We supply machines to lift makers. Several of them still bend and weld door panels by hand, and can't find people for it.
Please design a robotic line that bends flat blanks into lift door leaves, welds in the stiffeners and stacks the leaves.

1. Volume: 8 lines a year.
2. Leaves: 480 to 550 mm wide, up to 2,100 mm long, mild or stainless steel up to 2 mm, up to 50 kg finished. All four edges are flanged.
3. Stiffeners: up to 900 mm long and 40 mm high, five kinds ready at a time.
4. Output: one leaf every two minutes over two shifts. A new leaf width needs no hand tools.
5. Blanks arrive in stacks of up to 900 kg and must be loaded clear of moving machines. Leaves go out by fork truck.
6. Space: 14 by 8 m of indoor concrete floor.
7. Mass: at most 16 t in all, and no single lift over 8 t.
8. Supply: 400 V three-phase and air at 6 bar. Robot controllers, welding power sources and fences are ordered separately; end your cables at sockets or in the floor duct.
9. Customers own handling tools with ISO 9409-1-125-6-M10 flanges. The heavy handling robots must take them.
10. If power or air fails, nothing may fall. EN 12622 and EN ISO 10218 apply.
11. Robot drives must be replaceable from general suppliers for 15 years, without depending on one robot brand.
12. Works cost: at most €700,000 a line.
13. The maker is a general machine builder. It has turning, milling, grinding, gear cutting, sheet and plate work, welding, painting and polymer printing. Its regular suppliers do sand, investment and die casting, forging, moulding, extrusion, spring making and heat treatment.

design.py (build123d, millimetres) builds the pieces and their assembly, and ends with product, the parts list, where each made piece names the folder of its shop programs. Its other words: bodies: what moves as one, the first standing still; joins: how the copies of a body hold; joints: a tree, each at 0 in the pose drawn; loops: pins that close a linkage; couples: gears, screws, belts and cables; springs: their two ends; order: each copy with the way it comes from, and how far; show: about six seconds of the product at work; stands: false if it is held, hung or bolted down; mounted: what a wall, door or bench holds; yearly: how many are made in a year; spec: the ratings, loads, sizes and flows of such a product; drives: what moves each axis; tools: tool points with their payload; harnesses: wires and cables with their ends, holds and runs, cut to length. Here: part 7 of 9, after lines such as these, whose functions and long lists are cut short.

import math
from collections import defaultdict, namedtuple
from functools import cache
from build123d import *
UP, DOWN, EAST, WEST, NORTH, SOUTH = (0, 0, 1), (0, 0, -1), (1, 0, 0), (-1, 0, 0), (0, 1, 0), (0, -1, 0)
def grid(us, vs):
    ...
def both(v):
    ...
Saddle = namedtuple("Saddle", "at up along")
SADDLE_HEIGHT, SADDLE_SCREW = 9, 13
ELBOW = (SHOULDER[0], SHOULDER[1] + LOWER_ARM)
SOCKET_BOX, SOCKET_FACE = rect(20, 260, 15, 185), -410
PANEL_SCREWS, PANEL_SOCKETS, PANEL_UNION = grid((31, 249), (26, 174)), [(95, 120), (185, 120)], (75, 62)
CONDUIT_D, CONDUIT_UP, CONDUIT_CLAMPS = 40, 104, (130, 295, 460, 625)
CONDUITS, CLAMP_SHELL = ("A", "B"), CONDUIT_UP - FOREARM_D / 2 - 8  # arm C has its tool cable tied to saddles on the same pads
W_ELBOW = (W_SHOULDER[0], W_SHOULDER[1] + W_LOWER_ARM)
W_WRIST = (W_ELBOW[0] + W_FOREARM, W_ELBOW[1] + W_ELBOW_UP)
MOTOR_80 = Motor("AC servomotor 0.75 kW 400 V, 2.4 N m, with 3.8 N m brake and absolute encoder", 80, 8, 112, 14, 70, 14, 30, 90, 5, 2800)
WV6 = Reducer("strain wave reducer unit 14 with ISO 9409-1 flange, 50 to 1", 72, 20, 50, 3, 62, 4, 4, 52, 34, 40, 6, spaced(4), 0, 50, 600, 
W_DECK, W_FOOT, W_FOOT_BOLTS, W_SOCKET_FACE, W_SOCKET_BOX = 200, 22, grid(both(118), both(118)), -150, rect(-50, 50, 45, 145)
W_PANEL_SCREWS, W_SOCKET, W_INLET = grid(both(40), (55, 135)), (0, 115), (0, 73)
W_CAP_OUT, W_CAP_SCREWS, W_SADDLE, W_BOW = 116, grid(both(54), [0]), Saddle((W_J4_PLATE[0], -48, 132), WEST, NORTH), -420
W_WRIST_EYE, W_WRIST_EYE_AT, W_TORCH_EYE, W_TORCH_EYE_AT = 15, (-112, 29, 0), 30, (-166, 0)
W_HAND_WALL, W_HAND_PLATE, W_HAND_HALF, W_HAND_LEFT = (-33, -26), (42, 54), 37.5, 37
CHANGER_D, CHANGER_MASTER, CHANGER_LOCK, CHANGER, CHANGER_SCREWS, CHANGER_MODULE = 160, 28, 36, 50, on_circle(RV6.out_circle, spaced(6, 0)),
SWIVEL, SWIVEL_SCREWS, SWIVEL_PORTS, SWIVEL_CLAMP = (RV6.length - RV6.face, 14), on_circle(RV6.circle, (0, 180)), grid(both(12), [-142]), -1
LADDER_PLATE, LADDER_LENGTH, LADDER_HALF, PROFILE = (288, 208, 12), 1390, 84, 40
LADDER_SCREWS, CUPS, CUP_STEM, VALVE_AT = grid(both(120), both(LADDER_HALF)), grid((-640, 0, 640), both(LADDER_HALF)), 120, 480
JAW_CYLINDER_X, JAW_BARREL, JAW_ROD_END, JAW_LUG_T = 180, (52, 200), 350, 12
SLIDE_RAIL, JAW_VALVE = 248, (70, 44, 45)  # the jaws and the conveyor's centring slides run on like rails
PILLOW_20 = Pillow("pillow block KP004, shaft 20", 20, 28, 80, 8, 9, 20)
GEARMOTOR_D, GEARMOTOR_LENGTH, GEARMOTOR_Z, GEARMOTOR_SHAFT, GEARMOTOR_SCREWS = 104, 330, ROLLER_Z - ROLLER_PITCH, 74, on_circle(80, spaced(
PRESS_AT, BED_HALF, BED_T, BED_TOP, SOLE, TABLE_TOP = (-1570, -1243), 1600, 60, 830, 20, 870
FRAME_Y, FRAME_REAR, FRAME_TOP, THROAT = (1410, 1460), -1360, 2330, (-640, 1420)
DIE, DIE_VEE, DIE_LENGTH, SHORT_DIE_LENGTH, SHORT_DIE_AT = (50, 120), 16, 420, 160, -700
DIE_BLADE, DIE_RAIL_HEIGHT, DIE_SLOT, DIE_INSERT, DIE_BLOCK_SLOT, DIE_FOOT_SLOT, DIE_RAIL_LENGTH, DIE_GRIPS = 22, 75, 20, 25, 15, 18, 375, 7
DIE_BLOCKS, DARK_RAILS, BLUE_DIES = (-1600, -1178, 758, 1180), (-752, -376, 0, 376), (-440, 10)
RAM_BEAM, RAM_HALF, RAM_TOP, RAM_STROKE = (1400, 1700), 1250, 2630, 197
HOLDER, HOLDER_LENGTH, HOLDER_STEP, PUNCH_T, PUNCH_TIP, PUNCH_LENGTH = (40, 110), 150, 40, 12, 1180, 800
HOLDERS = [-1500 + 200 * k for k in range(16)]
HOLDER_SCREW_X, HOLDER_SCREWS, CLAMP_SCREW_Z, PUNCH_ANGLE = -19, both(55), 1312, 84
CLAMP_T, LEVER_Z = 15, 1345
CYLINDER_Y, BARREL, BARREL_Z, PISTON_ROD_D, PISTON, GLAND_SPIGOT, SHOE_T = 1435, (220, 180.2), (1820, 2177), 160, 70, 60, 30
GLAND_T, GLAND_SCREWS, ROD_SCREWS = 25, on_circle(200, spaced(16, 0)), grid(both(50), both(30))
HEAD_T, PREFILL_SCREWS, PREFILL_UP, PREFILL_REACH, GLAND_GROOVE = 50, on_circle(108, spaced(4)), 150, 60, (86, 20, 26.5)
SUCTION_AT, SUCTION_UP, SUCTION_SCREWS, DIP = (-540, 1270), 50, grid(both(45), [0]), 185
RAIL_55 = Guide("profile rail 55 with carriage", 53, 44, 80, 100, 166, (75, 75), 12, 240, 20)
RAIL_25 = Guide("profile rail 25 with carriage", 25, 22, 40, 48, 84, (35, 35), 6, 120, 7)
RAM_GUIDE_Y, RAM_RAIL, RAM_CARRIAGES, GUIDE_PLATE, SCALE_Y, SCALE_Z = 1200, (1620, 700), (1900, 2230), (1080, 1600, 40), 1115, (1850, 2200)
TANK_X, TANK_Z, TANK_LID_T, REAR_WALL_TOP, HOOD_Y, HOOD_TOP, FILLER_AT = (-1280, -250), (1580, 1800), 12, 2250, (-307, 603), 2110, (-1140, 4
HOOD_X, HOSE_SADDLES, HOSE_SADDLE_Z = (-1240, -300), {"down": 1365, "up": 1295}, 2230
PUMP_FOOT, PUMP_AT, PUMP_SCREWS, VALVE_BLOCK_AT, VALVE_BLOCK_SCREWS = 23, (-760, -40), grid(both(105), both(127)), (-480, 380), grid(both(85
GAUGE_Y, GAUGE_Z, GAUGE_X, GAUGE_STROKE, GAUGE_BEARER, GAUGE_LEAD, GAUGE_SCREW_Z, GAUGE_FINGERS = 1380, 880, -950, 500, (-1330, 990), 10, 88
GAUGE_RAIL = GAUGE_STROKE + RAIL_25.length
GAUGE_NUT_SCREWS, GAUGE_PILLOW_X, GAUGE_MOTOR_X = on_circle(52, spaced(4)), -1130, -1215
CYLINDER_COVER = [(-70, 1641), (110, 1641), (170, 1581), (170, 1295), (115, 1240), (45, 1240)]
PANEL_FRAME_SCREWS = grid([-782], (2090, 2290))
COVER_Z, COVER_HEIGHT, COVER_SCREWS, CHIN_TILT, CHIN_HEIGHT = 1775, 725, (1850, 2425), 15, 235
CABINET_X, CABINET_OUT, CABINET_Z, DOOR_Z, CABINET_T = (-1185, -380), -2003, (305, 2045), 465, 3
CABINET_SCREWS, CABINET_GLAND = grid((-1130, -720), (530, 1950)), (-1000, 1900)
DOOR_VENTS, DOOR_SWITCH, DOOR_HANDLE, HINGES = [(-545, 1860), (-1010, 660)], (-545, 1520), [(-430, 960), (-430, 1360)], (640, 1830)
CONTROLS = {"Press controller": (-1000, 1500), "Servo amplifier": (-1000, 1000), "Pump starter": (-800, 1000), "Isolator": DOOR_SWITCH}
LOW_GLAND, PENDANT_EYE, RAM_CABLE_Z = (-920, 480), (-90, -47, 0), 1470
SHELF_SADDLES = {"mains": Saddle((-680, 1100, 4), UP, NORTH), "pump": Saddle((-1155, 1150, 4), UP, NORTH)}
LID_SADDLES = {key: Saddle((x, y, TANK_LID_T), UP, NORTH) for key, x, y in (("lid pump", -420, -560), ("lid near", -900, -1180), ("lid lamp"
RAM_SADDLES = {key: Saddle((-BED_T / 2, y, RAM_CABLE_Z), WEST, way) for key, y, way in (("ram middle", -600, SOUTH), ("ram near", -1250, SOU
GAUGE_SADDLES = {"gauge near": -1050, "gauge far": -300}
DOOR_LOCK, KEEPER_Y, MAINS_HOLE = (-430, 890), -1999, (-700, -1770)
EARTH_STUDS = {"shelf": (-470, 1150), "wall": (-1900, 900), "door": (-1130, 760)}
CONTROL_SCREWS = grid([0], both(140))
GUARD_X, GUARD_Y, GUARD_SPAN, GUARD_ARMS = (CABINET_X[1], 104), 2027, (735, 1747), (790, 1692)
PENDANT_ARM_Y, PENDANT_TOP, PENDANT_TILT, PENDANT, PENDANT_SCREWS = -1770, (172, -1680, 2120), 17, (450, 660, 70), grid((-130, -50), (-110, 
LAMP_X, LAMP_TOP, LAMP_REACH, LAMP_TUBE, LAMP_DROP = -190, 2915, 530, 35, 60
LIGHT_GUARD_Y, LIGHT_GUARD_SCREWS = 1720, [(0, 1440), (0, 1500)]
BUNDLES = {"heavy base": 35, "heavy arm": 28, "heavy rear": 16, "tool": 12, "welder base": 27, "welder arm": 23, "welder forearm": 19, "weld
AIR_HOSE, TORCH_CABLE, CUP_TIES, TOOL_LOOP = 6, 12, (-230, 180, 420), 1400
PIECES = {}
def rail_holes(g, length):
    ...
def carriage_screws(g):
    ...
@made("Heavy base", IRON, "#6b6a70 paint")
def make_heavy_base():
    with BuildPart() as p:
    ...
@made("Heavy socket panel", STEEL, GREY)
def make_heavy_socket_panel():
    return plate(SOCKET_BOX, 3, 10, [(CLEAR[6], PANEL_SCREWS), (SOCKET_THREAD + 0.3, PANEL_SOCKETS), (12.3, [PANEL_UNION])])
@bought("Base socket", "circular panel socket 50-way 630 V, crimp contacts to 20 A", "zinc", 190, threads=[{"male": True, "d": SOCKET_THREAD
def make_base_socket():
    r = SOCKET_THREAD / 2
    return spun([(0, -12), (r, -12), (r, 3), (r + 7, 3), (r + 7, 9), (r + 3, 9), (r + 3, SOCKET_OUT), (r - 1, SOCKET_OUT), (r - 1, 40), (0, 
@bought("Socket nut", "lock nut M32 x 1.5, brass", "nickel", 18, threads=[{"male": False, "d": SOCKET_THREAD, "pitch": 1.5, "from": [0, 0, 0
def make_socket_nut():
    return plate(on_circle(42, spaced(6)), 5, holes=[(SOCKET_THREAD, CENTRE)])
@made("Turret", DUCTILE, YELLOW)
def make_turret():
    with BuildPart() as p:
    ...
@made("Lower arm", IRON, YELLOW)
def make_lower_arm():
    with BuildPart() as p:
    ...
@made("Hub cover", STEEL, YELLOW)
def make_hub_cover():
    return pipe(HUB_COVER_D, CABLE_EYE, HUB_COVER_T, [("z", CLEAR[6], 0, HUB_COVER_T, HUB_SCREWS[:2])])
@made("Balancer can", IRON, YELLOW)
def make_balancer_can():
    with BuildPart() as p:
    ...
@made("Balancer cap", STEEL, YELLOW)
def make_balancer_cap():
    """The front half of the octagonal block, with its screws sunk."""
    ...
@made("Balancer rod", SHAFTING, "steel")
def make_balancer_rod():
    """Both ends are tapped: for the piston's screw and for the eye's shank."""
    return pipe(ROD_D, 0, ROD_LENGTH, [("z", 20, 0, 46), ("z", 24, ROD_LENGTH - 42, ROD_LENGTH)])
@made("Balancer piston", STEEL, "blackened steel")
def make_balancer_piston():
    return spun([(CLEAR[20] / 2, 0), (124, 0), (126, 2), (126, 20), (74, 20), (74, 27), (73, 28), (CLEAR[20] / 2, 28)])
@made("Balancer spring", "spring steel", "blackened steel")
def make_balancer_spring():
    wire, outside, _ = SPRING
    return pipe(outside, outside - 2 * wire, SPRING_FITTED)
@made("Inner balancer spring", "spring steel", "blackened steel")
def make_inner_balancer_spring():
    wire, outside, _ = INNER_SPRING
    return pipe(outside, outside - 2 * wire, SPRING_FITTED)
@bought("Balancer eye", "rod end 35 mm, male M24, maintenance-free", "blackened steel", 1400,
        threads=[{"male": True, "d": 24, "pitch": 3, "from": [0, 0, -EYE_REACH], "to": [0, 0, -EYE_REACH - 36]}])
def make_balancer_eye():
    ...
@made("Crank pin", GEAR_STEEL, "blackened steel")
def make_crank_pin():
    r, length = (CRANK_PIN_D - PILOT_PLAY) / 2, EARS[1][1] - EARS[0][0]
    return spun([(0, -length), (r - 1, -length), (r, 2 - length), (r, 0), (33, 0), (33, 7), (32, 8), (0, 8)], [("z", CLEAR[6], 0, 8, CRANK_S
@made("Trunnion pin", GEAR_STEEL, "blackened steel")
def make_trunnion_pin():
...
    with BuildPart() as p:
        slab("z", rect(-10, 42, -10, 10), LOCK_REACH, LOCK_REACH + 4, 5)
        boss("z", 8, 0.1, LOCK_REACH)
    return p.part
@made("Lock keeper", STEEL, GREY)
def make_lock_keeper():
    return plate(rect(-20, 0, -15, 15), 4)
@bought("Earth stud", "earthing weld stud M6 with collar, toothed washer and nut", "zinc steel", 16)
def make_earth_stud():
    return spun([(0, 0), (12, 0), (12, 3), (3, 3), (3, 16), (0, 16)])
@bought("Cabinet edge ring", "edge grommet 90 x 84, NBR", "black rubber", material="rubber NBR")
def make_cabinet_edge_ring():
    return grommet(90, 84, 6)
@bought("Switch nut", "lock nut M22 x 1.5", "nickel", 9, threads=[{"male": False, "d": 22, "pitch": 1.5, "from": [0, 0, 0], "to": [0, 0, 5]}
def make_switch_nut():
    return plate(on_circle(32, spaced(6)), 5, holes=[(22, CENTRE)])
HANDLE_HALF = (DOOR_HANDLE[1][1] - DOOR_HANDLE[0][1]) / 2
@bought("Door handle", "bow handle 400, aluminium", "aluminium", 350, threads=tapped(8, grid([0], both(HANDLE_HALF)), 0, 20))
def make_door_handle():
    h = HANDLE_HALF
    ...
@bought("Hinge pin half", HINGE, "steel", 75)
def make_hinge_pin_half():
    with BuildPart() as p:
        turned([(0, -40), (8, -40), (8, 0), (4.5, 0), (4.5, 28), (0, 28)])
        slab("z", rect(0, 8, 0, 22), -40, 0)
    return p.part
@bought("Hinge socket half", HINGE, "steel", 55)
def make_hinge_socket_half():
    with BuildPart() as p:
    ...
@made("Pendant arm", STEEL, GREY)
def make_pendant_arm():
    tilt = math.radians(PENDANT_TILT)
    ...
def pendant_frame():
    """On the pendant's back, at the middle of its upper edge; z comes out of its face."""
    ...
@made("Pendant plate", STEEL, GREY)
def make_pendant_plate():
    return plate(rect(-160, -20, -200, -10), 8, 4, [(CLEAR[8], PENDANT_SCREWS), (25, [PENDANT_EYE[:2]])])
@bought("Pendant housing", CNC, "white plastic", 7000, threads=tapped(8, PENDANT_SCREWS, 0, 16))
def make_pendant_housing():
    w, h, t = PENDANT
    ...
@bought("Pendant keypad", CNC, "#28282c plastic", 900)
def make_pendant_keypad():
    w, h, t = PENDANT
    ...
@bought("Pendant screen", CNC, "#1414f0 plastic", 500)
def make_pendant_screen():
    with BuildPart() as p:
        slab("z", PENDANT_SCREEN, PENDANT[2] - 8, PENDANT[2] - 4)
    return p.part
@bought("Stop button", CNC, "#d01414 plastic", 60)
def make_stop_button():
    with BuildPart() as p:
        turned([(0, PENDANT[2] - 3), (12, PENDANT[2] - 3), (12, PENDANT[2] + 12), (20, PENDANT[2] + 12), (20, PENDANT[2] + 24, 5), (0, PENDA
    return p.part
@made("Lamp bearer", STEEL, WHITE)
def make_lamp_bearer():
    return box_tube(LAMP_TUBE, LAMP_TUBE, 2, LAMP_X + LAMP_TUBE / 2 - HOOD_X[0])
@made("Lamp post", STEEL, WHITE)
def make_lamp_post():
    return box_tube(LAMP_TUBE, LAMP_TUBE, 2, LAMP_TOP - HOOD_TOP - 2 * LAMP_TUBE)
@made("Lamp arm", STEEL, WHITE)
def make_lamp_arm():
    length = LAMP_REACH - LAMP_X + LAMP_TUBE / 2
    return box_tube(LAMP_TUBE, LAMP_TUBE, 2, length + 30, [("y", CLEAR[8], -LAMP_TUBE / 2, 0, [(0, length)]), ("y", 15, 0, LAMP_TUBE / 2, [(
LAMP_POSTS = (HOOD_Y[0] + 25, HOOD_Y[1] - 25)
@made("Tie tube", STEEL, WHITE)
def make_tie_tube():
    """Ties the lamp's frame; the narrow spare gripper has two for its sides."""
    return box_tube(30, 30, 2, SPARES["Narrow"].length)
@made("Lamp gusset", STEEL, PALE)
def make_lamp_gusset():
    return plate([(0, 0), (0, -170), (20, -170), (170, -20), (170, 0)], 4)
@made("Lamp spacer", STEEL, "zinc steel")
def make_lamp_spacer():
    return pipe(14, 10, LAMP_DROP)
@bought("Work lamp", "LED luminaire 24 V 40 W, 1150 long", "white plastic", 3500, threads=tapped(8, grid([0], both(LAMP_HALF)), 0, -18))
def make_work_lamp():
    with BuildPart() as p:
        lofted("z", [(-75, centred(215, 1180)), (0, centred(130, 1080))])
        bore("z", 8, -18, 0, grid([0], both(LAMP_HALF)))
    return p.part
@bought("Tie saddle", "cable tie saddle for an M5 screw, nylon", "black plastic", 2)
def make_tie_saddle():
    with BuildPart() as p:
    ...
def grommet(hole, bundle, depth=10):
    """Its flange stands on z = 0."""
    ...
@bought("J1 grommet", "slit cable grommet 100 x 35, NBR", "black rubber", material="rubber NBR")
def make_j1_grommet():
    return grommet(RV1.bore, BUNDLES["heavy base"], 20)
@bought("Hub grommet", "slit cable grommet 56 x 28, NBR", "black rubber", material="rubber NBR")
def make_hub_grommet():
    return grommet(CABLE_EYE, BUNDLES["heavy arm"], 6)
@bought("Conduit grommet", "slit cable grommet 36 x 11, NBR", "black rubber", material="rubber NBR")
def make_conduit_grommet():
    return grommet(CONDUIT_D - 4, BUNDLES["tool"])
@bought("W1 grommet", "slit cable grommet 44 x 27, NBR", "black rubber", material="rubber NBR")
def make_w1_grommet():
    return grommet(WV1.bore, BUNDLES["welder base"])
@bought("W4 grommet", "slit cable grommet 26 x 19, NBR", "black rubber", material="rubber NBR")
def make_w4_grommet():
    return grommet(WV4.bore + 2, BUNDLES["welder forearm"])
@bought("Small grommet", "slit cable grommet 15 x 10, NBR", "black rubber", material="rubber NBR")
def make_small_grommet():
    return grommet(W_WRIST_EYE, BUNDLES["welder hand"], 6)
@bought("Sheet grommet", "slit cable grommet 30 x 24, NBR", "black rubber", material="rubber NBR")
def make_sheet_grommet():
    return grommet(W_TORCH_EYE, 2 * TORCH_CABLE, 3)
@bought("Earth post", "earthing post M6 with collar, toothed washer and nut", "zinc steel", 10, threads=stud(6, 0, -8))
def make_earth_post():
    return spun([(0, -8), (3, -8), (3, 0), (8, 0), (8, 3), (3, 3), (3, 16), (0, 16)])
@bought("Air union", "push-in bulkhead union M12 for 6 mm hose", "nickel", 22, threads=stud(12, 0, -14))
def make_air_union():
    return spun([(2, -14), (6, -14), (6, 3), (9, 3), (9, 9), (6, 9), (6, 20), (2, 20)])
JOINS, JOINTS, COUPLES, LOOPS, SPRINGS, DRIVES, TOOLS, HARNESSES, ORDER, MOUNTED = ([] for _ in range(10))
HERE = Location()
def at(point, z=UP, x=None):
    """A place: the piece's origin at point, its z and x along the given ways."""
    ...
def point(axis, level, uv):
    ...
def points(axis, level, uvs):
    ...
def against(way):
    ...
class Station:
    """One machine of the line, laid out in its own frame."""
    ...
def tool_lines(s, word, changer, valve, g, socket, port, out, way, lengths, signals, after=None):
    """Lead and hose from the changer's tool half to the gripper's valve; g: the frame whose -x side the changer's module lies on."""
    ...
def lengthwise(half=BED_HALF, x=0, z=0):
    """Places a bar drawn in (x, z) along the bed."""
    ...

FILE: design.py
def press_frame(s, unit):
    sole = s.put("Bed sole", lengthwise())
    feet = [s.each("Frame foot", [Pos(x, side * CYLINDER_Y, 0) * Rot(0, 0, 90 - 90 * side) for x in (-BED_T / 2 - 110, FRAME_REAR + 110)]) for side in both(1)]
    MOUNTED.extend([sole, *feet[0], *feet[1]])
    bed = s.put("Press bed", lengthwise(), weld=sole)
    frames = [s.put("Side frame", at((0, y, 0), SOUTH), weld=[bed, *pair]) for y, pair in zip((-FRAME_Y[0], FRAME_Y[1]), feet)]
    s.each("Bed key", [Pos(BED_T / 2 + 5, y, SOLE) for y in both(CYLINDER_Y)], EAST, 50, weld=bed)
    table = s.put("Press table", lengthwise(), EAST, 200, weld=bed)
    s.put("Die fence", lengthwise(), EAST, 200, weld=table)
    bearers = [s.put("Gauge bearer", at((GAUGE_BEARER[0], y, GAUGE_Z - 50), EAST), weld=frame) for y, frame in zip(both(GAUGE_Y), frames)]
    cross = s.put("Gauge cross tube", lengthwise(GAUGE_Y - 30, GAUGE_BEARER[0] + 40, GAUGE_SHELF_TOP - 42), weld=bearers)
    for key, y in GAUGE_SADDLES.items():
        unit["ties"][key] = s.saddle(Saddle((GAUGE_BEARER[0] + 40, y, GAUGE_SHELF_TOP - 12), UP, NORTH))
    shelf = s.put("Gauge shelf", Pos(0, 0, GAUGE_SHELF_TOP - 12), weld=cross)
    s.put("Gauge motor plate", at((GAUGE_MOTOR_X, 0, GAUGE_SCREW_Z), EAST), weld=shelf)
    for y, bearer in zip(both(GAUGE_Y), bearers):
        s.put("Stop block", at((gauge_rail_start() - 6, y, GAUGE_Z), UP, NORTH), weld=bearer)
    return frames, bearers

def press_dies(s):
    """Holders screwed to the fence, and dies held in their slots by set screws from the front."""
    lying = lambda y, z: at((0, y, TABLE_TOP + z), UP, NORTH)
    for piece, starts in (("Die block", DIE_BLOCKS), ("Die rail", DARK_RAILS)):
        s.each(piece, [lying(y, 0) for y in starts], EAST, 100)
    s.screws(10, 35, points("x", -DIE[0] / 2 - 20, grid(all_die_screws(), [TABLE_TOP + 28])), WEST)
    s.each("Die insert", [lying(y, DIE[1] - DIE_INSERT) for y in DIE_BLOCKS], [(0, 0, 30), (100, 0, 0)])
    for piece, starts in (("Blue die", BLUE_DIES), ("Short die", [SHORT_DIE_AT])):
        s.each(piece, [lying(y, DIE[1] - BLADE_HEIGHT) for y in starts], [(0, 0, 30), (100, 0, 0)])
    covered = lambda y: SHORT_DIE_AT + 5 < y < SHORT_DIE_AT + SHORT_DIE_LENGTH - 5 or any(start + 5 < y < start + DIE_LENGTH - 5 for start in BLUE_DIES)
    grips = [(y + v, DIE[1] - DIE_INSERT + DIE_BLOCK_SLOT / 2) for y in DIE_BLOCKS for v in die_grips(DIE_LENGTH)]
    grips += grid([y + v for y in DARK_RAILS for v in die_grips(DIE_RAIL_LENGTH) if covered(y + v)], [DIE_RAIL_HEIGHT - DIE_SLOT / 2])
    PIECES["Set screw M8x12"] = {"bought": "ISO4026 M8x12"}
    s.each("Set screw M8x12", [at((DIE_BLADE / 2 + 12, y, TABLE_TOP + z), EAST) for y, z in grips], EAST, 40)


def backgauge(s, bearers):
    for y, bearer in zip(both(GAUGE_Y), bearers):
        rail = at((gauge_rail_start(), y, GAUGE_Z), EAST)
        s.put("Gauge rail", rail)
        s.screws(RAIL_25.screw, 30, points("y", RAIL_25.rail - RAIL_25.sunk, grid([0], rail_holes(RAIL_25, GAUGE_RAIL))), NORTH, place=rail, deep=10)
        s.put("Gauge carriage", at((GAUGE_X, y, GAUGE_Z), EAST), EAST, GAUGE_RAIL + 10, "gauge")
        s.put("Stop block", at((gauge_rail_start() + GAUGE_RAIL + 6, y, GAUGE_Z), UP, NORTH), weld=bearer)
    motor = s.motor("gauge", "Elbow motor", MOTOR_80, (GAUGE_MOTOR_X, 0, GAUGE_SCREW_Z), EAST, UP, None, engage=12)
    coupling = at((GAUGE_MOTOR_X + 14, 0, GAUGE_SCREW_Z), EAST, UP)
    s.put("Gauge coupling", coupling, EAST, 100, "gauge rotor")
    s.put("Gauge bearing pad", at((GAUGE_PILLOW_X, 55, GAUGE_SHELF_TOP), SOUTH))
    block = at((GAUGE_PILLOW_X, 0, GAUGE_SCREW_Z), EAST)
    _, insert = s.unit([("Pillow block housing", None), ("Pillow block insert", "gauge rotor")], block)
    s.pillow_screws(PILLOW_20, [block], None, 32)
    nut_at = at((GAUGE_X - 6, 0, GAUGE_SCREW_Z), EAST)
    screw = s.copy("Gauge screw", at((GAUGE_MOTOR_X + 34, 0, GAUGE_SCREW_Z), EAST), "gauge rotor")
    nut = s.copy("Gauge nut", nut_at, "gauge")
    s.step([screw, nut], [(100, 0, 0), (0, 0, 1500)], 0)
    s.join("press", screw, insert)
    for shaft, z in ((MOTOR_80.shaft, 9), (PILLOW_20.shaft, 33)):
        s.set_screw(8, 12, coupling, shaft, z, "gauge rotor")
    deck = GAUGE_Z + RAIL_25.height
    s.aside()
    beam = s.put("Gauge beam", lengthwise(GAUGE_Y - 40, GAUGE_X, deck + 40), body="gauge")
    shoes = [Pos(GAUGE_X, side * GAUGE_Y, deck) * Rot(0, 0, 90 - 90 * side) for side in both(1)]
    s.each("Gauge shoe", shoes, DOWN, 50, "gauge", weld=beam)
    s.put("Gauge nut plate", nut_at, DOWN, 50, "gauge", weld=beam)
    s.each("Gauge finger", [Pos(GAUGE_X, y, deck + 70) for y in GAUGE_FINGERS], body="gauge")
    s.screws(8, 25, points("z", deck + 85, grid([GAUGE_X + x for x in both(20)], GAUGE_FINGERS)), UP, "gauge")
    s.fit("gauge beam", [(0, 0, 0.01), (GAUGE_STROKE + 70, 0, 0), (0, 0, 1500)])
    s.screws(RAIL_25.screw, 16, [tuple((shoe * Pos(*uv, 10)).position) for shoe in shoes for uv in carriage_screws(RAIL_25)], UP, "gauge")
    s.screws(6, 16, points("z", -10, GAUGE_NUT_SCREWS), DOWN, "gauge", nut_at)
    s.joint("gauge", None, "gauge", (GAUGE_X, GAUGE_Y, GAUGE_Z + 11), EAST, (0, GAUGE_STROKE), "slide")
    s.couple("gauge rotor", "gauge", (screw, nut), ratio=360 / GAUGE_LEAD, unit=True)
    s.drive("gauge", motor, 1300, 3900, 400)


def press_hydraulics(s, frames, unit):
    """Tank with pump and valves."""
    lid_z = TANK_Z[1] + TANK_LID_T
    tank = s.put("Oil tank", lengthwise(FRAME_Y[0]), UP, 900, weld=frames)
    lid = s.put("Tank lid", Pos(0, 0, TANK_Z[1]), UP, 600, weld=[tank, *frames])
    wall = s.put("Rear wall", at((TANK_X[0] - 5, 0, 0), EAST), UP, 600, weld=[lid, *frames])
    s.put("Rear beam", lengthwise(FRAME_Y[0], TANK_X[0], REAR_WALL_TOP + 25), weld=[wall, *frames])
    unit["ties"].update({key: s.saddle(saddle, None, Pos(0, 0, TANK_Z[1])) for key, saddle in LID_SADDLES.items()})
    unit["pump"] = s.put("Pump unit", Pos(*PUMP_AT, lid_z), UP, 600)
    s.screws(12, 35, points("z", lid_z + PUMP_FOOT, around(PUMP_AT, PUMP_SCREWS)), UP)
    unit["valves"] = s.put("Valve block", Pos(*VALVE_BLOCK_AT, lid_z), UP, 600)
    s.screws(10, 30, points("z", lid_z + 15, around(VALVE_BLOCK_AT, VALVE_BLOCK_SCREWS)), UP)
    unit["suction"] = s.each("Suction flange", [Pos(*uv, lid_z) for uv in tank_flanges()[:2]], UP, 600)
    s.put("Filler neck", Pos(*FILLER_AT, lid_z), UP, 600)
    s.screws(8, 20, points("z", lid_z + 8, [spot for uv in tank_flanges() for spot in around(uv, SUCTION_SCREWS)]), UP, then=lambda place: (0, math.copysign(250, -place.position.Y), 700))


def press_hood(s, unit):
    """The hood over pump and valves, and the lamp that stands on it."""
    s.aside()
    hood = s.put("Pump hood", at((HOOD_X[0], 0, 0), EAST))
    s.put("Filler collar", Pos(*FILLER_AT, HOOD_TOP), weld=hood)
    half, posts, arms = LAMP_TUBE / 2, [], []
    for y in LAMP_POSTS:
        bearer = s.put("Lamp bearer", at((HOOD_X[0], y, HOOD_TOP + half), EAST), weld=hood)
        posts.append(s.put("Lamp post", Pos(LAMP_X, y, HOOD_TOP + LAMP_TUBE), weld=bearer))
        arms.append(s.put("Lamp arm", at((LAMP_X - half, y, LAMP_TOP - half), EAST), weld=posts[-1]))
        s.put("Lamp gusset", at((LAMP_X + half, y + 2, LAMP_TOP - LAMP_TUBE), SOUTH), EAST, 200, weld=[posts[-1], arms[-1]])
    for x, z, on in ((LAMP_X, LAMP_TOP - 130, posts), (LAMP_REACH - 60, LAMP_TOP - half, arms)):
        s.put("Tie tube", at((x, LAMP_POSTS[1] - half, z), SOUTH), weld=on)
    under = LAMP_TOP - LAMP_TUBE - LAMP_DROP
    s.each("Lamp spacer", [Pos(LAMP_REACH, y, under) for y in LAMP_POSTS], DOWN, 100)
    unit["lamp post"], unit["lamp arm"] = posts[0], arms[0]
    unit["lamp"] = s.put("Work lamp", Pos(LAMP_REACH, sum(LAMP_POSTS) / 2, under), DOWN, 100)
    s.screws(8, 70, points("z", LAMP_TOP - LAMP_TUBE + 2, grid([LAMP_REACH], LAMP_POSTS)), UP, deep=LAMP_TUBE)
    s.fit("hood", UP, 900)
    s.screws(6, 12, points("z", TANK_Z[1] + TANK_LID_T + 3, hood_screws()), UP)


def press_ram(s, frames, unit):
    guide_face, cylinders = -BED_T / 2 - RAIL_55.height, []
    for side, frame in zip(both(1), frames):
        s.put("Guide plate", at((guide_face - GUIDE_PLATE[2] * (side > 0), 0, 0), (side, 0, 0), (0, side, 0)), EAST, 200, weld=frame)
        for stroke, y in HOSE_SADDLES.items():
            unit["ties"][f"{stroke} {side}"] = s.saddle(Saddle((guide_face - GUIDE_PLATE[2], side * y, HOSE_SADDLE_Z), WEST, UP))
        rail = at((guide_face, side * RAM_GUIDE_Y, RAM_RAIL[0]), UP, SOUTH)
        s.put("Ram rail", rail, EAST, 100)
        s.screws(RAIL_55.screw, 35, points("y", RAIL_55.rail - RAIL_55.sunk, grid([0], rail_holes(RAIL_55, RAM_RAIL[1]))), NORTH, place=rail, deep=RAIL_55.sunk)
        for z in RAM_CARRIAGES:
            s.put("Ram carriage", at((guide_face, side * RAM_GUIDE_Y, z), UP, SOUTH), UP, 520, "ram")
        scale = at((guide_face, side * SCALE_Y, SCALE_Z[0]), UP, SOUTH)
        unit["scales"].append(s.step([s.copy("Scale housing", scale), s.copy("Scale head", scale * Pos(0, 0, SCALE_Z[1] - 60 - SCALE_Z[0]), "ram")], EAST, 100)[0])
        s.screws(6, 16, points("y", 8, grid([0], (-10, SCALE_Z[1] - SCALE_Z[0] + 10))), NORTH, place=scale, deep=40)
        axis = lambda z: Pos(0, side * CYLINDER_Y, z) * Rot(0, 0, 90 - 90 * side)
        barrel = s.put("Ram cylinder barrel", axis(BARREL_Z[0]), EAST, 300, weld=frame)
        s.put("Ram cylinder head", axis(BARREL_Z[1]), weld=barrel)
        s.aside()
        piston = s.put("Ram cylinder piston", axis(RAM_BEAM[1] + SHOE_T), body="ram")
        s.steps.append({"put": [s.copy("Piston seal", axis(RAM_BEAM[1] + SHOE_T + PISTON_LENGTH - 42), "ram")], "in_place": "opened"})
        s.fit(f"piston {side + 2}", DOWN, 450)
        port, head = axis(BARREL_Z[0]) * at((0, -BARREL[0] / 2, GLAND_SPIGOT + 12), SOUTH), Pos(0, side * CYLINDER_Y, BARREL_Z[1] + HEAD_T)
        unit["ports"]["up", side] = s.put("Hose elbow", port, tuple(Plane(port).z_dir), 20), port * Pos(0, 30, 24)
        unit["ports"]["down", side] = s.put("Prefill valve", head), head * Rot(0, 0, 90 + 90 * side) * Pos(0, 50, 30)
        s.screws(12, 35, points("z", 16, PREFILL_SCREWS), UP, place=head, deep=200)
        s.aside()
        gland = s.put("Ram cylinder gland", axis(BARREL_Z[0]))
        s.steps.append({"put": [s.copy("Gland O-ring", axis(BARREL_Z[0] + sum(GLAND_GROOVE[1:]) / 2))], "in_place": "opened"})
        s.put("Rod seal", axis(BARREL_Z[0] + GLAND_SPIGOT - 14), press=gland)
        s.fit(f"gland {side + 2}", DOWN, 200)
        unit["cylinders in"] = s.screws(10, 40, points("z", -GLAND_T, GLAND_SCREWS), DOWN, place=axis(BARREL_Z[0]), then=lambda place: (0, 0, -150))[-1]
        cylinders.append((barrel, piston))
    s.aside()
    s.body = "ram"
    beam = s.put("Ram beam", lengthwise())
    ram = s.put("Ram plate", lengthwise(RAM_HALF), weld=beam)
    s.put("Ram strip", lengthwise(870, BED_T / 2 + 5, 1560), EAST, 50, weld=beam)
    s.each("Rod shoe", [Pos(0, y, RAM_BEAM[1]) for y in both(CYLINDER_Y)], weld=beam)
    unit["ties"].update({key: s.saddle(saddle, "ram") for key, saddle in RAM_SADDLES.items()})
    for side in both(1):
        arm = at((-BED_T / 2 + 12 * (side < 0), 0, 0), (side, 0, 0), (0, side, 0))
        s.put("Light guard arm", arm, (0, side, 0), 100, weld=beam)
        guard = at((12 - BED_T / 2, side * LIGHT_GUARD_Y, 0), EAST)
        unit["guards"].append(s.put("Light guard", guard, EAST, 100))
        s.screws(8, 40, points("z", 25, LIGHT_GUARD_SCREWS), UP, place=guard)
    foot = RAM_BEAM[0] - HOLDER[1]
    s.each("Punch holder", [at((PUNCH_T / 2, y, foot), UP, NORTH) for y in HOLDERS], DOWN, 100)
    s.screws(10, 130, points("z", foot, [(HOLDER_SCREW_X, y + v) for y in HOLDERS for v in HOLDER_SCREWS]), DOWN)
    s.each("Punch", [at((0, PUNCH_LENGTH * k - BED_HALF, PUNCH_TIP), EAST) for k in range(4)], EAST, 100)
    s.each("Punch clamp", [at((PUNCH_T / 2, y, CLAMP_SCREW_Z), EAST) for y in HOLDERS], EAST, 100)
    s.screws(10, 40, points("x", PUNCH_T / 2 + CLAMP_T, [(y + v, CLAMP_SCREW_Z) for y in HOLDERS for v in both(30)]), EAST)
    s.each("Clamp lever", [at((PUNCH_T / 2 + CLAMP_T, y, LEVER_Z), EAST) for y in HOLDERS], EAST, 40)
    s.fit("ram", EAST, 900)
    s.screws(RAIL_55.screw, 75, points("x", BED_T / 2, ram_screws(-1) + ram_screws(1)), EAST)
    s.screws(8, 70, points("x", BED_T / 2, scale_head_screws(-1) + scale_head_screws(1)), EAST)
    s.screws(16, 55, points("z", RAM_BEAM[1], [uv for y in both(CYLINDER_Y) for uv in around((0, y), ROD_SCREWS)]), DOWN)
    s.body = None
    s.joint("stroke", None, "ram", (guide_face + 20, RAM_GUIDE_Y, sum(RAM_CARRIAGES) / 2), DOWN, (0, RAM_STROKE), "slide")
    s.drive("stroke", cylinders[0], 1000000, 1100000, 200)


def press_covers(s):
    for side in both(1):
        cover, out = Pos(0, 0, COVER_Z) if side > 0 else Pos(0, 0, COVER_Z + COVER_HEIGHT) * Rot(180, 0, 0), (0, side, 0)
        s.put("Right side panel" if side > 0 else "Left side panel", Pos(0, 0, COVER_Z), UP, 800)
        s.screws(8, 20, points("y", side * (FRAME_Y[1] + 3), PANEL_FRAME_SCREWS), out, then=lambda place: (0, 0, 900))
        s.aside()
        shell = s.put("Cylinder cover", cover)
        s.put("Cover chin", Pos(CYLINDER_COVER[2][0] - 2, side * 1438, COVER_Z + 8) * Rot(0, CHIN_TILT, 0) * Pos(0, 0, -CHIN_HEIGHT), [(-10, 0, 0), (0, 0, -100)], weld=shell)
        s.fit(f"cover {side + 2}", EAST, 400)
        s.screws(5, 12, points("y", side * 1642, grid([-50], COVER_SCREWS)), out)
        s.nuts(5, points("y", side * 1637, grid([-50], COVER_SCREWS)), against(out))


def press_cabinet(s, unit):
    s.aside()
    body = s.put("Cabinet body", Pos(0, 0, CABINET_Z[0] + CABINET_T))
    rear = s.put("Cabinet side", at((CABINET_X[0], 0, 0), EAST), WEST, 50, weld=body)
    floor = s.put("Cabinet end", Pos(0, 0, CABINET_Z[0]), DOWN, 50, weld=body)
    top = s.put("Cabinet end", Pos(0, 0, CABINET_Z[1] - CABINET_T), weld=body)
    s.put("Cabinet plinth", at((0, CABINET_OUT, 0), SOUTH), SOUTH, 50, weld=body)
    shelf_y = -FRAME_Y[1] - 40
    shelf = s.put("Cabinet shelf", at((0, shelf_y + 2, 0), SOUTH), SOUTH, 600, weld=body)
    keeper = s.put("Lock keeper", at((CABINET_X[1] - CABINET_T, KEEPER_Y + 4, DOOR_LOCK[1]), SOUTH), SOUTH, 50, weld=body)
    unit["studs"] = {}

    def earth_stud(key, place, on):
        unit["studs"][key] = s.put("Earth stud", place, tuple(Plane(place).z_dir), 30, weld=on), place

    earth_stud("shelf", at(point("y", shelf_y - 4, EARTH_STUDS["shelf"]), SOUTH, UP), shelf)
    earth_stud("wall", at(point("x", CABINET_X[0] + CABINET_T, EARTH_STUDS["wall"]), EAST, DOWN), rear)
    hinge = (CABINET_X[0] - 8, CABINET_OUT - 4)
    s.each("Hinge pin half", [Pos(*hinge, z) for z in HINGES], WEST, 50, weld=rear)
    arm = s.put("Pendant arm", at((CABINET_X[0], PENDANT_ARM_Y, CABINET_Z[1] + 30), EAST), weld=top)
    face = pendant_frame()
    out = tuple((face * Pos(*UP)).position - face.position)
    s.put("Pendant plate", face * Pos(0, 0, -8), EAST, 100, weld=arm)
    for uv in (CABINET_GLAND, LOW_GLAND):
        s.grommet("Cabinet edge ring", at(point("y", -FRAME_Y[1] - CABINET_T, uv), SOUTH), body, None)
    s.grommet("Sheet grommet", Pos(*MAINS_HOLE, CABINET_Z[0] + CABINET_T), floor, None)
    s.grommet("Sheet grommet", at((*MAINS_HOLE, CABINET_Z[1] - CABINET_T), DOWN), top, None)
    unit["ties"].update({key: s.saddle(saddle, None, at((0, shelf_y, 0), SOUTH)) for key, saddle in SHELF_SADDLES.items()})
    for piece, (x, z) in CONTROLS.items():
        place = at((x, shelf_y - 4, z), SOUTH)
        unit[piece] = s.put(piece, place, SOUTH, 600)
        s.screws(6, 12, points("z", 3, CONTROL_SCREWS), UP, place=place)
    unit["pendant"] = s.unit([(piece, None) for piece in ("Pendant housing", "Pendant keypad", "Pendant screen", "Stop button")], face, out, 100)[0]
    s.screws(8, 20, points("z", -8, PENDANT_SCREWS), DOWN, place=face)
    s.fit("cabinet", SOUTH, 700)
    unit["open"] = s.screws(12, 35, points("y", -FRAME_Y[1] - CABINET_T, CABINET_SCREWS), SOUTH)[-1]
    s.aside()
    s.body = "door"
    door = s.put("Cabinet door", Pos(0, 0, DOOR_Z))
    s.each("Hinge socket half", [Pos(*hinge, z) for z in HINGES], WEST, 50, weld=door)
    earth_stud("door", at(point("y", DOOR_Y + 2, EARTH_STUDS["door"]), NORTH, UP), door)
    s.each("Door vent", [at((x, DOOR_Y, z), SOUTH) for x, z in DOOR_VENTS], SOUTH, 50, snap=door)
    s.put("Main switch", at((DOOR_SWITCH[0], DOOR_Y, DOOR_SWITCH[1]), SOUTH), SOUTH, 50)
    s.put("Switch nut", at((DOOR_SWITCH[0], DOOR_Y + 2, DOOR_SWITCH[1]), NORTH), NORTH, 50)
    s.put("Door handle", at((DOOR_HANDLE[0][0], DOOR_Y, DOOR_HANDLE[0][1] + HANDLE_HALF), SOUTH), SOUTH, 50)
    s.screws(8, 20, points("y", DOOR_Y + 2, DOOR_HANDLE), NORTH)
    lock = s.unit([("Lock body", "door"), ("Lock cam", "door lock")], at(point("y", DOOR_Y + 2, DOOR_LOCK), NORTH, EAST), NORTH, 50)
    s.put("Switch nut", at(point("y", DOOR_Y, DOOR_LOCK), SOUTH), SOUTH, 50)
    s.body = None
    s.fit("door", [(0, 0, 32), (0, -300, 0)])
    s.joint("door", None, "door", (*hinge, HINGES[0] + 14), DOWN, (0, 205), lifts_off=True, holds_by=[lock[1], keeper], after={s.called("door lock"): 90})
    s.joint("door lock", "door", "door lock", point("y", DOOR_Y + 12, DOOR_LOCK), NORTH, holds_by=list(lock))


def press_brake():
    s, unit = Station("Press", Pos(*PRESS_AT, 0)), defaultdict(list, ties={}, ports={})
    s.aside()
    frames, bearers = press_frame(s, unit)
    backgauge(s, bearers)
    press_dies(s)
    press_hydraulics(s, frames, unit)
    press_ram(s, frames, unit)
    press_covers(s)
    press_cabinet(s, unit)
    press_hood(s, unit)
    s.each("Cross arm", [at((GUARD_X[0] - 20, FRAME_Y[1], z), NORTH) for z in GUARD_ARMS], NORTH, 100, weld=frames[1])
    for side, place in ((1, Pos(0, 0, GUARD_SPAN[0])), (-1, Pos(0, 0, GUARD_SPAN[1]) * Rot(180, 0, 0))):
        s.put("Side guard", place, EAST, 600)
        s.screws(5, 12, points("x", GUARD_X[0] + 3, grid([side * GUARD_SCREW_Y], GUARD_ARMS)), EAST)
    s.nuts(5, points("x", GUARD_X[0] - CABINET_T, grid([-GUARD_SCREW_Y], GUARD_ARMS)), WEST)
    press_wiring(s, unit)
    s.fit("machine", UP, 3000)


class Harness:
    """Points are in the station's frame."""

    def __init__(self, s, word, after=None):
        self.s, self.ends, self.holds, self.runs, self.wires, self.cables = s, {}, {}, [], [], []
        HARNESSES.append({"name": s.called(word), **({"after": after} if after else {}), "ends": self.ends, "holds": self.holds, "runs": self.runs, "wires": self.wires, "cables": self.cables})

    def end(self, key, on, by, spot, out, place=HERE, **more):
        self.ends[key] = {**({"on": on} if on else {}), "by": by, "at": self.s.spot(spot, place), "out": self.s.way(out, place), **more}

    def tie(self, key, saddle, bundle):
        name, place = saddle
        self.holds[key] = {"tie": name, "at": self.s.spot((0, 0, SADDLE_HEIGHT + bundle / 2), place), "along": self.s.way(EAST, place)}

    def eye(self, key, grommet):
        name, place = grommet
        self.holds[key] = {"by": name, "at": self.s.spot((0, 0, -1.5), place), "along": self.s.way(UP, place)}

    def fork(self, key, spot, along, place=HERE):
        self.holds[key] = {"at": self.s.spot(spot, place), "along": self.s.way(along, place)}

    def run(self, *via, cover="braid", place=HERE, **more):
        self.runs.append({"via": [self.s.spot(v, place) if isinstance(v, tuple) else v for v in via], **({"cover": cover} if cover else {}), **more})

    def cable(self, kind, start, end, cores, **more):
        """cores: (net, pin, pin, colour, amps)."""
        self.cables.append({"kind": kind, "from": start, "to": end, "cores": [[net, str(a), str(b), colour, amps] for net, a, b, colour, amps in cores], **more})

    def ring(self, key, post):
        name, place = post
        self.end(key, name, "ring M6", (0, 0, 3), EAST, place, row=self.s.way(UP, place))

    def earths(self, posts, size, socket, first):
        """A wire to each link's own post."""
        for k, (link, post) in enumerate(posts.items()):
            self.ring(f"{link} earth", post)
            self.wires.append(["PE", f"{socket}.{first + k}", f"{link} earth.1", f"{size} mm2 flex green-yellow", 0])

    def hose(self, start, end, d=AIR_HOSE, kind="PU hose 6x4"):
        self.cables.append({"kind": kind, "d": d, "from": start, "to": end})

    def servo(self, j, size, brake_size, amps, power, signal):
        """Three phases, earth, brake and the encoder's pair; power and signal are (end, first pin)."""
        self.ends[j] = dict(self.s.sockets[j], fitted_in_place=True)
        leads = (("U", "brown", amps), ("V", "black", amps), ("W", "grey", amps), ("PE", "green-yellow", 0), ("brake+", f"red {brake_size} mm2", 0.8), ("brake-", f"blue {brake_size} mm2", 0.8))
        self.cable(f"6x{size} robot cable", power[0], j, [(net if net == "PE" else f"{j} {net}", power[1] + k, k + 1, colour, load) for k, (net, colour, load) in enumerate(leads)])
        self.cable("2x0.14 screened robot cable", signal[0], j, [(f"{j} encoder+", signal[1], 7, "white", 0.2), (f"{j} encoder-", signal[1] + 1, 8, "blue", 0.2)])


def base_socket(h, key, arm, socket, face, uv, keyed):
    h.end(key, arm["panel"], "M40 50", (face + 12, *uv), EAST, drawn=socket, amps=20, mm2=2.5, keyed=keyed, fitted_in_place=True)


# Supplies. The robots' controllers stand in cabinets of their own, which the product leaves out: their cables end at the base sockets.
#   Heavy arm, socket 1: 400 V from six amplifiers, 13 A rated for J1 to J3 and 5.5 A for J4 to J6; 24 V 0.8 A from each brake output.
#   The three large axes share their cable way, and carry 10 A each over a cycle.
#   Heavy arm, socket 2: a pair to each encoder input; 24 V 1 A, a valve output and a switch input each for gripper and tool changer. Air union: 6 bar.
#   Welding arm, one socket: J1 and J2 3.5 A, J3 2 A at 400 V; J4 1.4 A, J5 and J6 0.9 A at 230 V; brakes and encoders as above.
#   Its inlet takes 160 A, gas and wire from a power source and feeder that are left out too; the return lead goes from there to the work.
#   The controllers' stop circuit cuts the amplifiers and lets the brakes close.
def heavy_harness(s, arm):
    h, elbow = Harness(s, "arm harness", arm["last eye"]), Pos(ELBOW[0], 0, ELBOW[1])
    for key, socket, uv, keyed in zip(("power", "signal"), arm["sockets"], PANEL_SOCKETS, ("key N", "key W")):
        base_socket(h, key, arm, socket, SOCKET_FACE, uv, keyed)
    h.end("air", arm["union"], "fitting", (SOCKET_FACE + 14, *PANEL_UNION), EAST)
    for k in range(6):
        h.servo(f"J{k + 1}", *((2.5, 0.5, 13) if k < 3 else (1.5, 0.5, 5.5)), ("power", 6 * k + 1), ("signal", 2 * k + 1))
    h.fork("base fork", (-290, 95, 70), (1, 0, -0.4))
    h.tie("floor", arm["floor tie"], BUNDLES["heavy base"])
    h.eye("J1 eye", arm["J1 eye"])
    h.fork("turret fork", (0, 0, 390), UP)
    h.tie("cheek", arm["turret tie"], BUNDLES["heavy arm"])
    h.eye("J2 eye", arm["eyes"][0])
    h.eye("J3 eye", arm["eyes"][1])
    h.tie("elbow", arm["elbow ties"][0], BUNDLES["heavy arm"])
    h.fork("elbow fork", (107.5, 65.5, 175), SOUTH, elbow)
    h.tie("side", arm["elbow ties"][1], BUNDLES["heavy rear"])
    h.fork("side fork", (165, -152, 214.5), UP, elbow)
    for key, hold in arm["forearm holds"].items():
        if s.name in CONDUITS:
            h.eye(key, hold)
        else:
            h.tie(key, hold, BUNDLES["tool"])
    *before, leaves = arm["forearm holds"]
    for end, length in (("power", 135), ("signal", 175), ("air", 112)):
        h.run(end, length, "base fork", cover=None)
    h.run("base fork", 120, "floor", 535, (-30, 15, 70), (0, 0, 190), "J1 eye", 52, "turret fork")
    h.run("turret fork", 310, (-60, -10, 430), (-108, -55, 435), (-100, -115, 465), "J1")
    h.run("turret fork", 435, (50, -30, 425), (200, -70, 430), (300, -72, 510), "J2")
    h.run("turret fork", 490, (0, 40, 460), (10, 200, 405), (45, 320, 392), "cheek", 395, (200, 350, 560), (295, 330, 655), "J2 eye")
    h.run("J2 eye", 1160, (312, 200, 760), (320, 190, 1000), (312, 265, 1600), "J3 eye")
    h.run("J3 eye", 560, (50, 420, 85), (105, 330, 175), "elbow", 35, "elbow fork", place=elbow)
    h.run("elbow fork", 115, (92, 28, 200), "J5", place=elbow)
    h.run("elbow fork", 105, (90, 25, 160), "J6", place=elbow)
    h.run("elbow fork", 220, (100, 20, 110), (108, 5, 40), "J3", place=elbow)
    h.run("elbow fork", 385, (100, 15, 110), (104, -60, 68), (115, -150, 80), "side", 45, "side fork", place=elbow)
    h.run("side fork", 185, (130, -156, 285), "J4", place=elbow)
    climb = ((185, -158, 335), (235, -125, 390), (290, -55, 380))
    if before:
        h.run("side fork", 490, *climb[:2], (270, -50, 372), (325, -4, 326), before[0], place=elbow)
        for start, end in zip(before, [*before[1:], leaves]):
            h.run(start, CONDUIT_CLAMPS[1] - CONDUIT_CLAMPS[0] + 1, end)
    else:
        h.run("side fork", 975, *climb, (330, -5, 332), (500, 0, 329), leaves, place=elbow)
    h.earths(arm["earths"], 2.5, "power", 37)
    h.run("base fork", 150, (-370, 112, 62), "base earth", cover=None)
    h.run("turret fork", 160, (-20, 35, 425), (-40, 55, 365), "turret earth", cover=None)
    h.run("side fork", 98, "elbow earth", cover=None)
    (swivel, face), y = arm["swivel"], SWIVEL_PORTS[0][1]
    h.holds["tool"] = {"by": swivel, "at": s.spot((0, y, SWIVEL_CLAMP), face), "along": s.way(UP, face)}
    h.fork("tool fork", (0, y, SWIVEL_CLAMP + 25), UP, face)
    h.end("changer", swivel, "M12 8", (*SWIVEL_PORTS[0], SWIVEL[0]), DOWN, face, fitted_in_place=True)
    h.end("changer air", swivel, "fitting", (*SWIVEL_PORTS[1], SWIVEL[0]), DOWN, face)
    h.run(leaves, TOOL_LOOP, (1300, 0, 2110), (1350, 30, 2330), (1470, 120, 2450), (1620, 190, 2370), (1600, 150, 2120), "tool", cover="braid")
    h.run("tool", 25, "tool fork")
    h.run("tool fork", 88, "changer", cover=None)
    h.run("tool fork", 131, "changer air", cover=None)
    h.cable("6x0.25 robot cable", "signal", "changer", [("+24V", 13, 1, "brown", 0.7), ("valve", 14, 2, "white", 0.2), ("0V", 15, 3, "blue", 0.7), ("switch", 16, 4, "black", 0.05),
                                                         ("unlock", 17, 5, "grey", 0.2), ("locked", 18, 6, "pink", 0.05)])
    h.hose("air", "changer air")


def welder_harness(s, arm):
    h, elbow, wrist = Harness(s, "arm harness", arm["wrist eye"][0]), Pos(W_ELBOW[0], 0, W_ELBOW[1]), Pos(W_WRIST[0], 0, W_WRIST[1])
    base_socket(h, "base", arm, arm["socket"], W_SOCKET_FACE, W_SOCKET, "key N")
    for k, (size, amps) in enumerate(((0.75, 3.5), (0.75, 3.5), (0.5, 2), (0.25, 1.4), (0.25, 0.9), (0.25, 0.9))):
        h.servo(f"J{k + 1}", size, 0.25, amps, ("base", 8 * k + 1), ("base", 8 * k + 7))
    for key in ("J1 eye", "J4 eye", "wrist eye"):
        h.eye(key, arm[key])
    h.eye("J2 eye", arm["eyes"][0])
    h.eye("J3 eye", arm["eyes"][1])
    h.tie("elbow", arm["elbow tie"], BUNDLES["welder arm"])
    h.fork("turret fork", (0, -3, 285), UP)
    h.fork("elbow fork", (66, -5, 116), (-0.5, 0.85, 0), elbow)
    h.fork("wrist fork", (-270, 10, 0), EAST, wrist)
    h.end("inlet", arm["inlet"], "fitting", (W_SOCKET_FACE + 12, *W_INLET), EAST)
    h.end("torch", arm["torch"], "fitting", (W_HAND_PLATE[1] + WV6.face + TORCH_HOLDER + 70, 35, 0), NORTH, wrist)
    # It leaves the forearm in a loop that lets J5 and J6 turn
    h.hose("inlet", "torch", TORCH_CABLE, "black coaxial torch hose, 25 mm2 round a gas passage and a wire liner")
    h.fork("base fork", (-50, 25, 75), (0.8, 0.55, -0.25))
    h.run("base", 108, "base fork", cover=None)
    h.run("inlet", 96, "base fork", cover=None)
    h.run("base fork", 560, (10, 68, 50), (72, 10, 40), (20, -68, 50), (-35, -35, 100), (-5, -3, 170), "J1 eye", 31, "turret fork")
    h.run("turret fork", 180, (22, 5, 335), (52, 45, 375), "J1")
    h.run("turret fork", 220, (24, 8, 325), (85, 70, 322), "J2")
    h.run("turret fork", 490, (0, -45, 335), (10, -160, 325), (50, -270, 355), (115, -265, 415), "J2 eye", cover="grey braid")
    h.run("J2 eye", 870, (125, -160, 490), (125, -158, 1150), "J3 eye")
    h.run("J3 eye", 630, (0, -330, 0), (42, W_BOW, 66), (85, -300, 130), "elbow", cover="white sleeve", place=elbow)
    h.run("elbow", 54, "elbow fork")
    h.run("elbow fork", 135, (25, 50, 105), "J3", place=elbow)
    h.run("elbow fork", 150, (48, 55, 120), (40, 78, 150), "J4", place=elbow)
    h.run("elbow fork", 300, (0, 15, 118), (-25, 10, 170), (20, 0, 215), "J4 eye", place=elbow)
    h.run("J4 eye", 800, (-700, 0, 0), "wrist fork", place=wrist)
    h.run("wrist fork", 850, (-215, 26, 0), (W_TORCH_EYE_AT[0], 54, 0), (-90, 150, 0), (60, 230, 0), (190, 170, 0), "torch", cover=None, place=wrist)
    h.earths(arm["earths"], 1, "base", 49)
    h.run("turret fork", 135, (15, 8, 315), (60, 14, 320), "turret earth", cover=None)
    h.run("elbow fork", 150, (55, 35, 114), (72, 78, 120), "elbow earth", cover=None, place=elbow)
    h.run("wrist fork", 80, "J5")
    h.run("wrist fork", 165, (-190, 29, 0), "wrist eye", place=wrist)
    h.run("wrist eye", 280, (-70, 48, 0), (-55, 125, 0), (-2, 105, 0), "J6", place=wrist)


def jaw_hoses(s, word, valve, cylinder, half, under, level):
    """From the valve under the gripper's plate to both ends of one cylinder."""
    flank = JAW_CYLINDER_X - JAW_BARREL[0] / 2
    for side, (stroke, y, length) in zip(both(1), (("opening", -55, 175), ("closing", 100, 200))):
        h = Harness(s, f"{word} {stroke} hose")
        h.end("valve", valve, "fitting", (25, side * 10, under - JAW_VALVE[2]), DOWN, half)
        h.end("cylinder", cylinder, "fitting", (flank, y, level), WEST, half)
        h.run("valve", length, (50, y / 2, level - 8), "cylinder", cover=None, place=half)
        h.hose("valve", "cylinder")
    h = Harness(s, f"{word} switch lead")
    h.end("valve", valve, "M8 4", (22, JAW_VALVE[1] / 2, under - 25), NORTH, half, keyed="by its length")
    h.end("switches", cylinder, "lead", (flank, 30, level + 10), WEST, half)
    h.run("valve", 215, (45, 85, under - 35), (95, 50, level + 25), "switches", cover=None, place=half)
    h.cable("4x0.14 robot cable", "valve", "switches", control_cores(0.05, f"{word} open", f"{word} shut"))


def cup_hoses(s, ejector, cups, rails, g, under):
    """From the ejector's underside to the stem of each cup."""
    for cup, (x, y) in zip(cups, CUPS):
        side, toward = math.copysign(1, y), math.copysign(1, -VALVE_AT - x)
        h = Harness(s, f"cup hose {cups.index(cup) + 1}")
        start, end = (-VALVE_AT + 50 * (x > 0) - 50 * (x < 0), side * (10 if x > 0 else 24), under - 25), (x + 13 * toward, y, under - 70)
        h.end("ejector", ejector, "fitting", start, DOWN, g)
        h.end("cup", cup, "fitting", end, (toward, 0, 0), g)
        ties = [(u, side * (LADDER_HALF - PROFILE / 2 - AIR_HOSE / 2), under - 30) for u in CUP_TIES if u < x - 200 and x > 0]
        for k, spot in enumerate(ties):
            h.holds[f"tie {k + 1}"] = {"tie": rails[y > 0], "at": s.spot(spot, g), "along": s.way(EAST, g)}
        spots, via = [start, *ties, end], ["ejector"]
        for k, name in enumerate([*h.holds, "cup"]):
            dip = [(x + 80 * toward, side * 62, under - 66)] * (name == "cup")
            via += [round(math.dist(spots[k], spots[k + 1]) + (42 if k == 0 else 6 if dip else 2)), *dip, name]
        h.run(*via, cover=None, place=g)
        h.hose("ejector", "cup")


def spare_gripper_lines(s, word, changer, flange, islands, g):
    """Air and signals go from the changer to the lower island and on to the upper one, and vacuum from each to its two cups."""
    local = lambda place, p=(0, 0, 0): tuple((g.inverse() * place * Pos(*p)).position)
    (lower, seat, _), (upper, _, _) = islands
    _, near, top = local(seat, (0, 0, 48))
    socket, port = (tuple((flange.inverse() * g * Pos(x, near - 36, top)).position) for x in (16, -16))
    middle = (near - 36 - CHANGER_MODULE[1]) / 2
    tool_lines(s, word, changer, lower, flange, socket, port, UP, [(middle - 15, 0, 55)], [round(-near - CHANGER_MODULE[1] + extra) for extra in (145, 160)], ("vacuum", "blow off"))

    def line(name, by, start, end, *via):
        """start, end: (copy, point, way out)."""
        h = Harness(s, f"{word} {name}")
        for key, (on, spot, out) in (("start", start), ("end", end)):
            h.end(key, on, by, spot, out, g, **({} if by == "fitting" else {"keyed": "by its length"}))
        spots = [start[1], *via, end[1]]
        h.run("start", round(sum(map(math.dist, spots, spots[1:]))), *via, "end", cover=None, place=g)
        if by == "fitting":
            h.hose("start", "end")
        else:
            h.cable("4x0.25 robot cable", "start", "end", control_cores(0.25, "vacuum", "blow off"))

    for name, by, side in (("through hose", "fitting", 1), ("through lead", "M8 4", -1)):
        ports = [(island, (side * 40, y, top - 14), (side, 0, 0)) for island, y in ((lower, near + 36), (upper, -near - 36))]
        line(name, by, *ports, (side * 100, near + 55, top - 5), (side * 105, -80, top - 15), (side * 105, 80, top - 15), (side * 100, -near - 55, top - 5))
    for island, place, cups in islands:
        for cup, stem in cups:
            x, y, _ = (place.inverse() * stem).position
            side = math.copysign(1, x)
            line(f"{cup.lower()} hose", "fitting", (island, local(place, (side * 40, 12, 34)), (side * (1 if island == upper else -1), 0, 0)), (cup, local(stem, (0, 0, 20)), UP),
                 local(place, (max(x * side * 0.7, 85) * side, y * 0.45, 62)))


def three_phase(amps, start=1):
    return [(net, start + k, k + 1, colour, amps * (k < 3)) for k, (net, colour) in enumerate((("U", "brown"), ("V", "black"), ("W", "grey"), ("PE", "green-yellow")))]


def control_cores(amps, *signals):
    colours = ("white", "black", "grey", "pink", "green", "yellow")
    return [("+24V", 1, 1, "brown", amps), ("0V", 2, 2, "blue", amps), *((net, k + 3, k + 3, colours[k], 0.05) for k, net in enumerate(signals))]


def on_saddle(name, saddle, bundle):
    copy, place = saddle
    return name, copy, tuple((place * Pos(0, 0, SADDLE_HEIGHT + bundle / 2)).position), tuple(Plane(place).x_dir)

def single_cable(s, word, start, end, via, kind, cores=None, ties=(), after=None, **more):
    """start, end: (copy, termination, point, way out); ties: (name, copy, point, way along)."""
    h = Harness(s, word, after)
    for key, (on, by, spot, out) in (("start", start), ("end", end)):
        h.end(key, on, by, spot, out, **({"fitted_in_place": True} if by[0] == "M" else {}))
    for key, on, spot, along in ties:
        h.holds[key] = {"tie": on, "at": s.spot(spot), "along": s.way(along)}
    h.run("start", *via, "end", cover=None)
    if cores:
        h.cable(kind, "start", "end", cores, **more)
    else:
        h.hose("start", "end", kind=kind, **more)


# Each gearmotor takes 400 V 1.1 A from an inverter in the line's cabinet, which is left out: its cable goes on in a floor duct.
#   So do the centring servos' cables (230 V 0.9 A, brake and encoder), the stop valves' leads (24 V 0.2 A) and hoses (6 bar), and the leads of the cart's switches.
def gearmotor_cable(s, motor, place, end, via, ties):
    tail = place * Pos(0, 0, -GEARMOTOR_LENGTH - 15)
    single_cable(s, "motor cable", (motor, "lead", tuple(tail.position), tuple(-Plane(place).z_dir)), end, via, "4x0.75 screened cable", three_phase(1.1), ties)
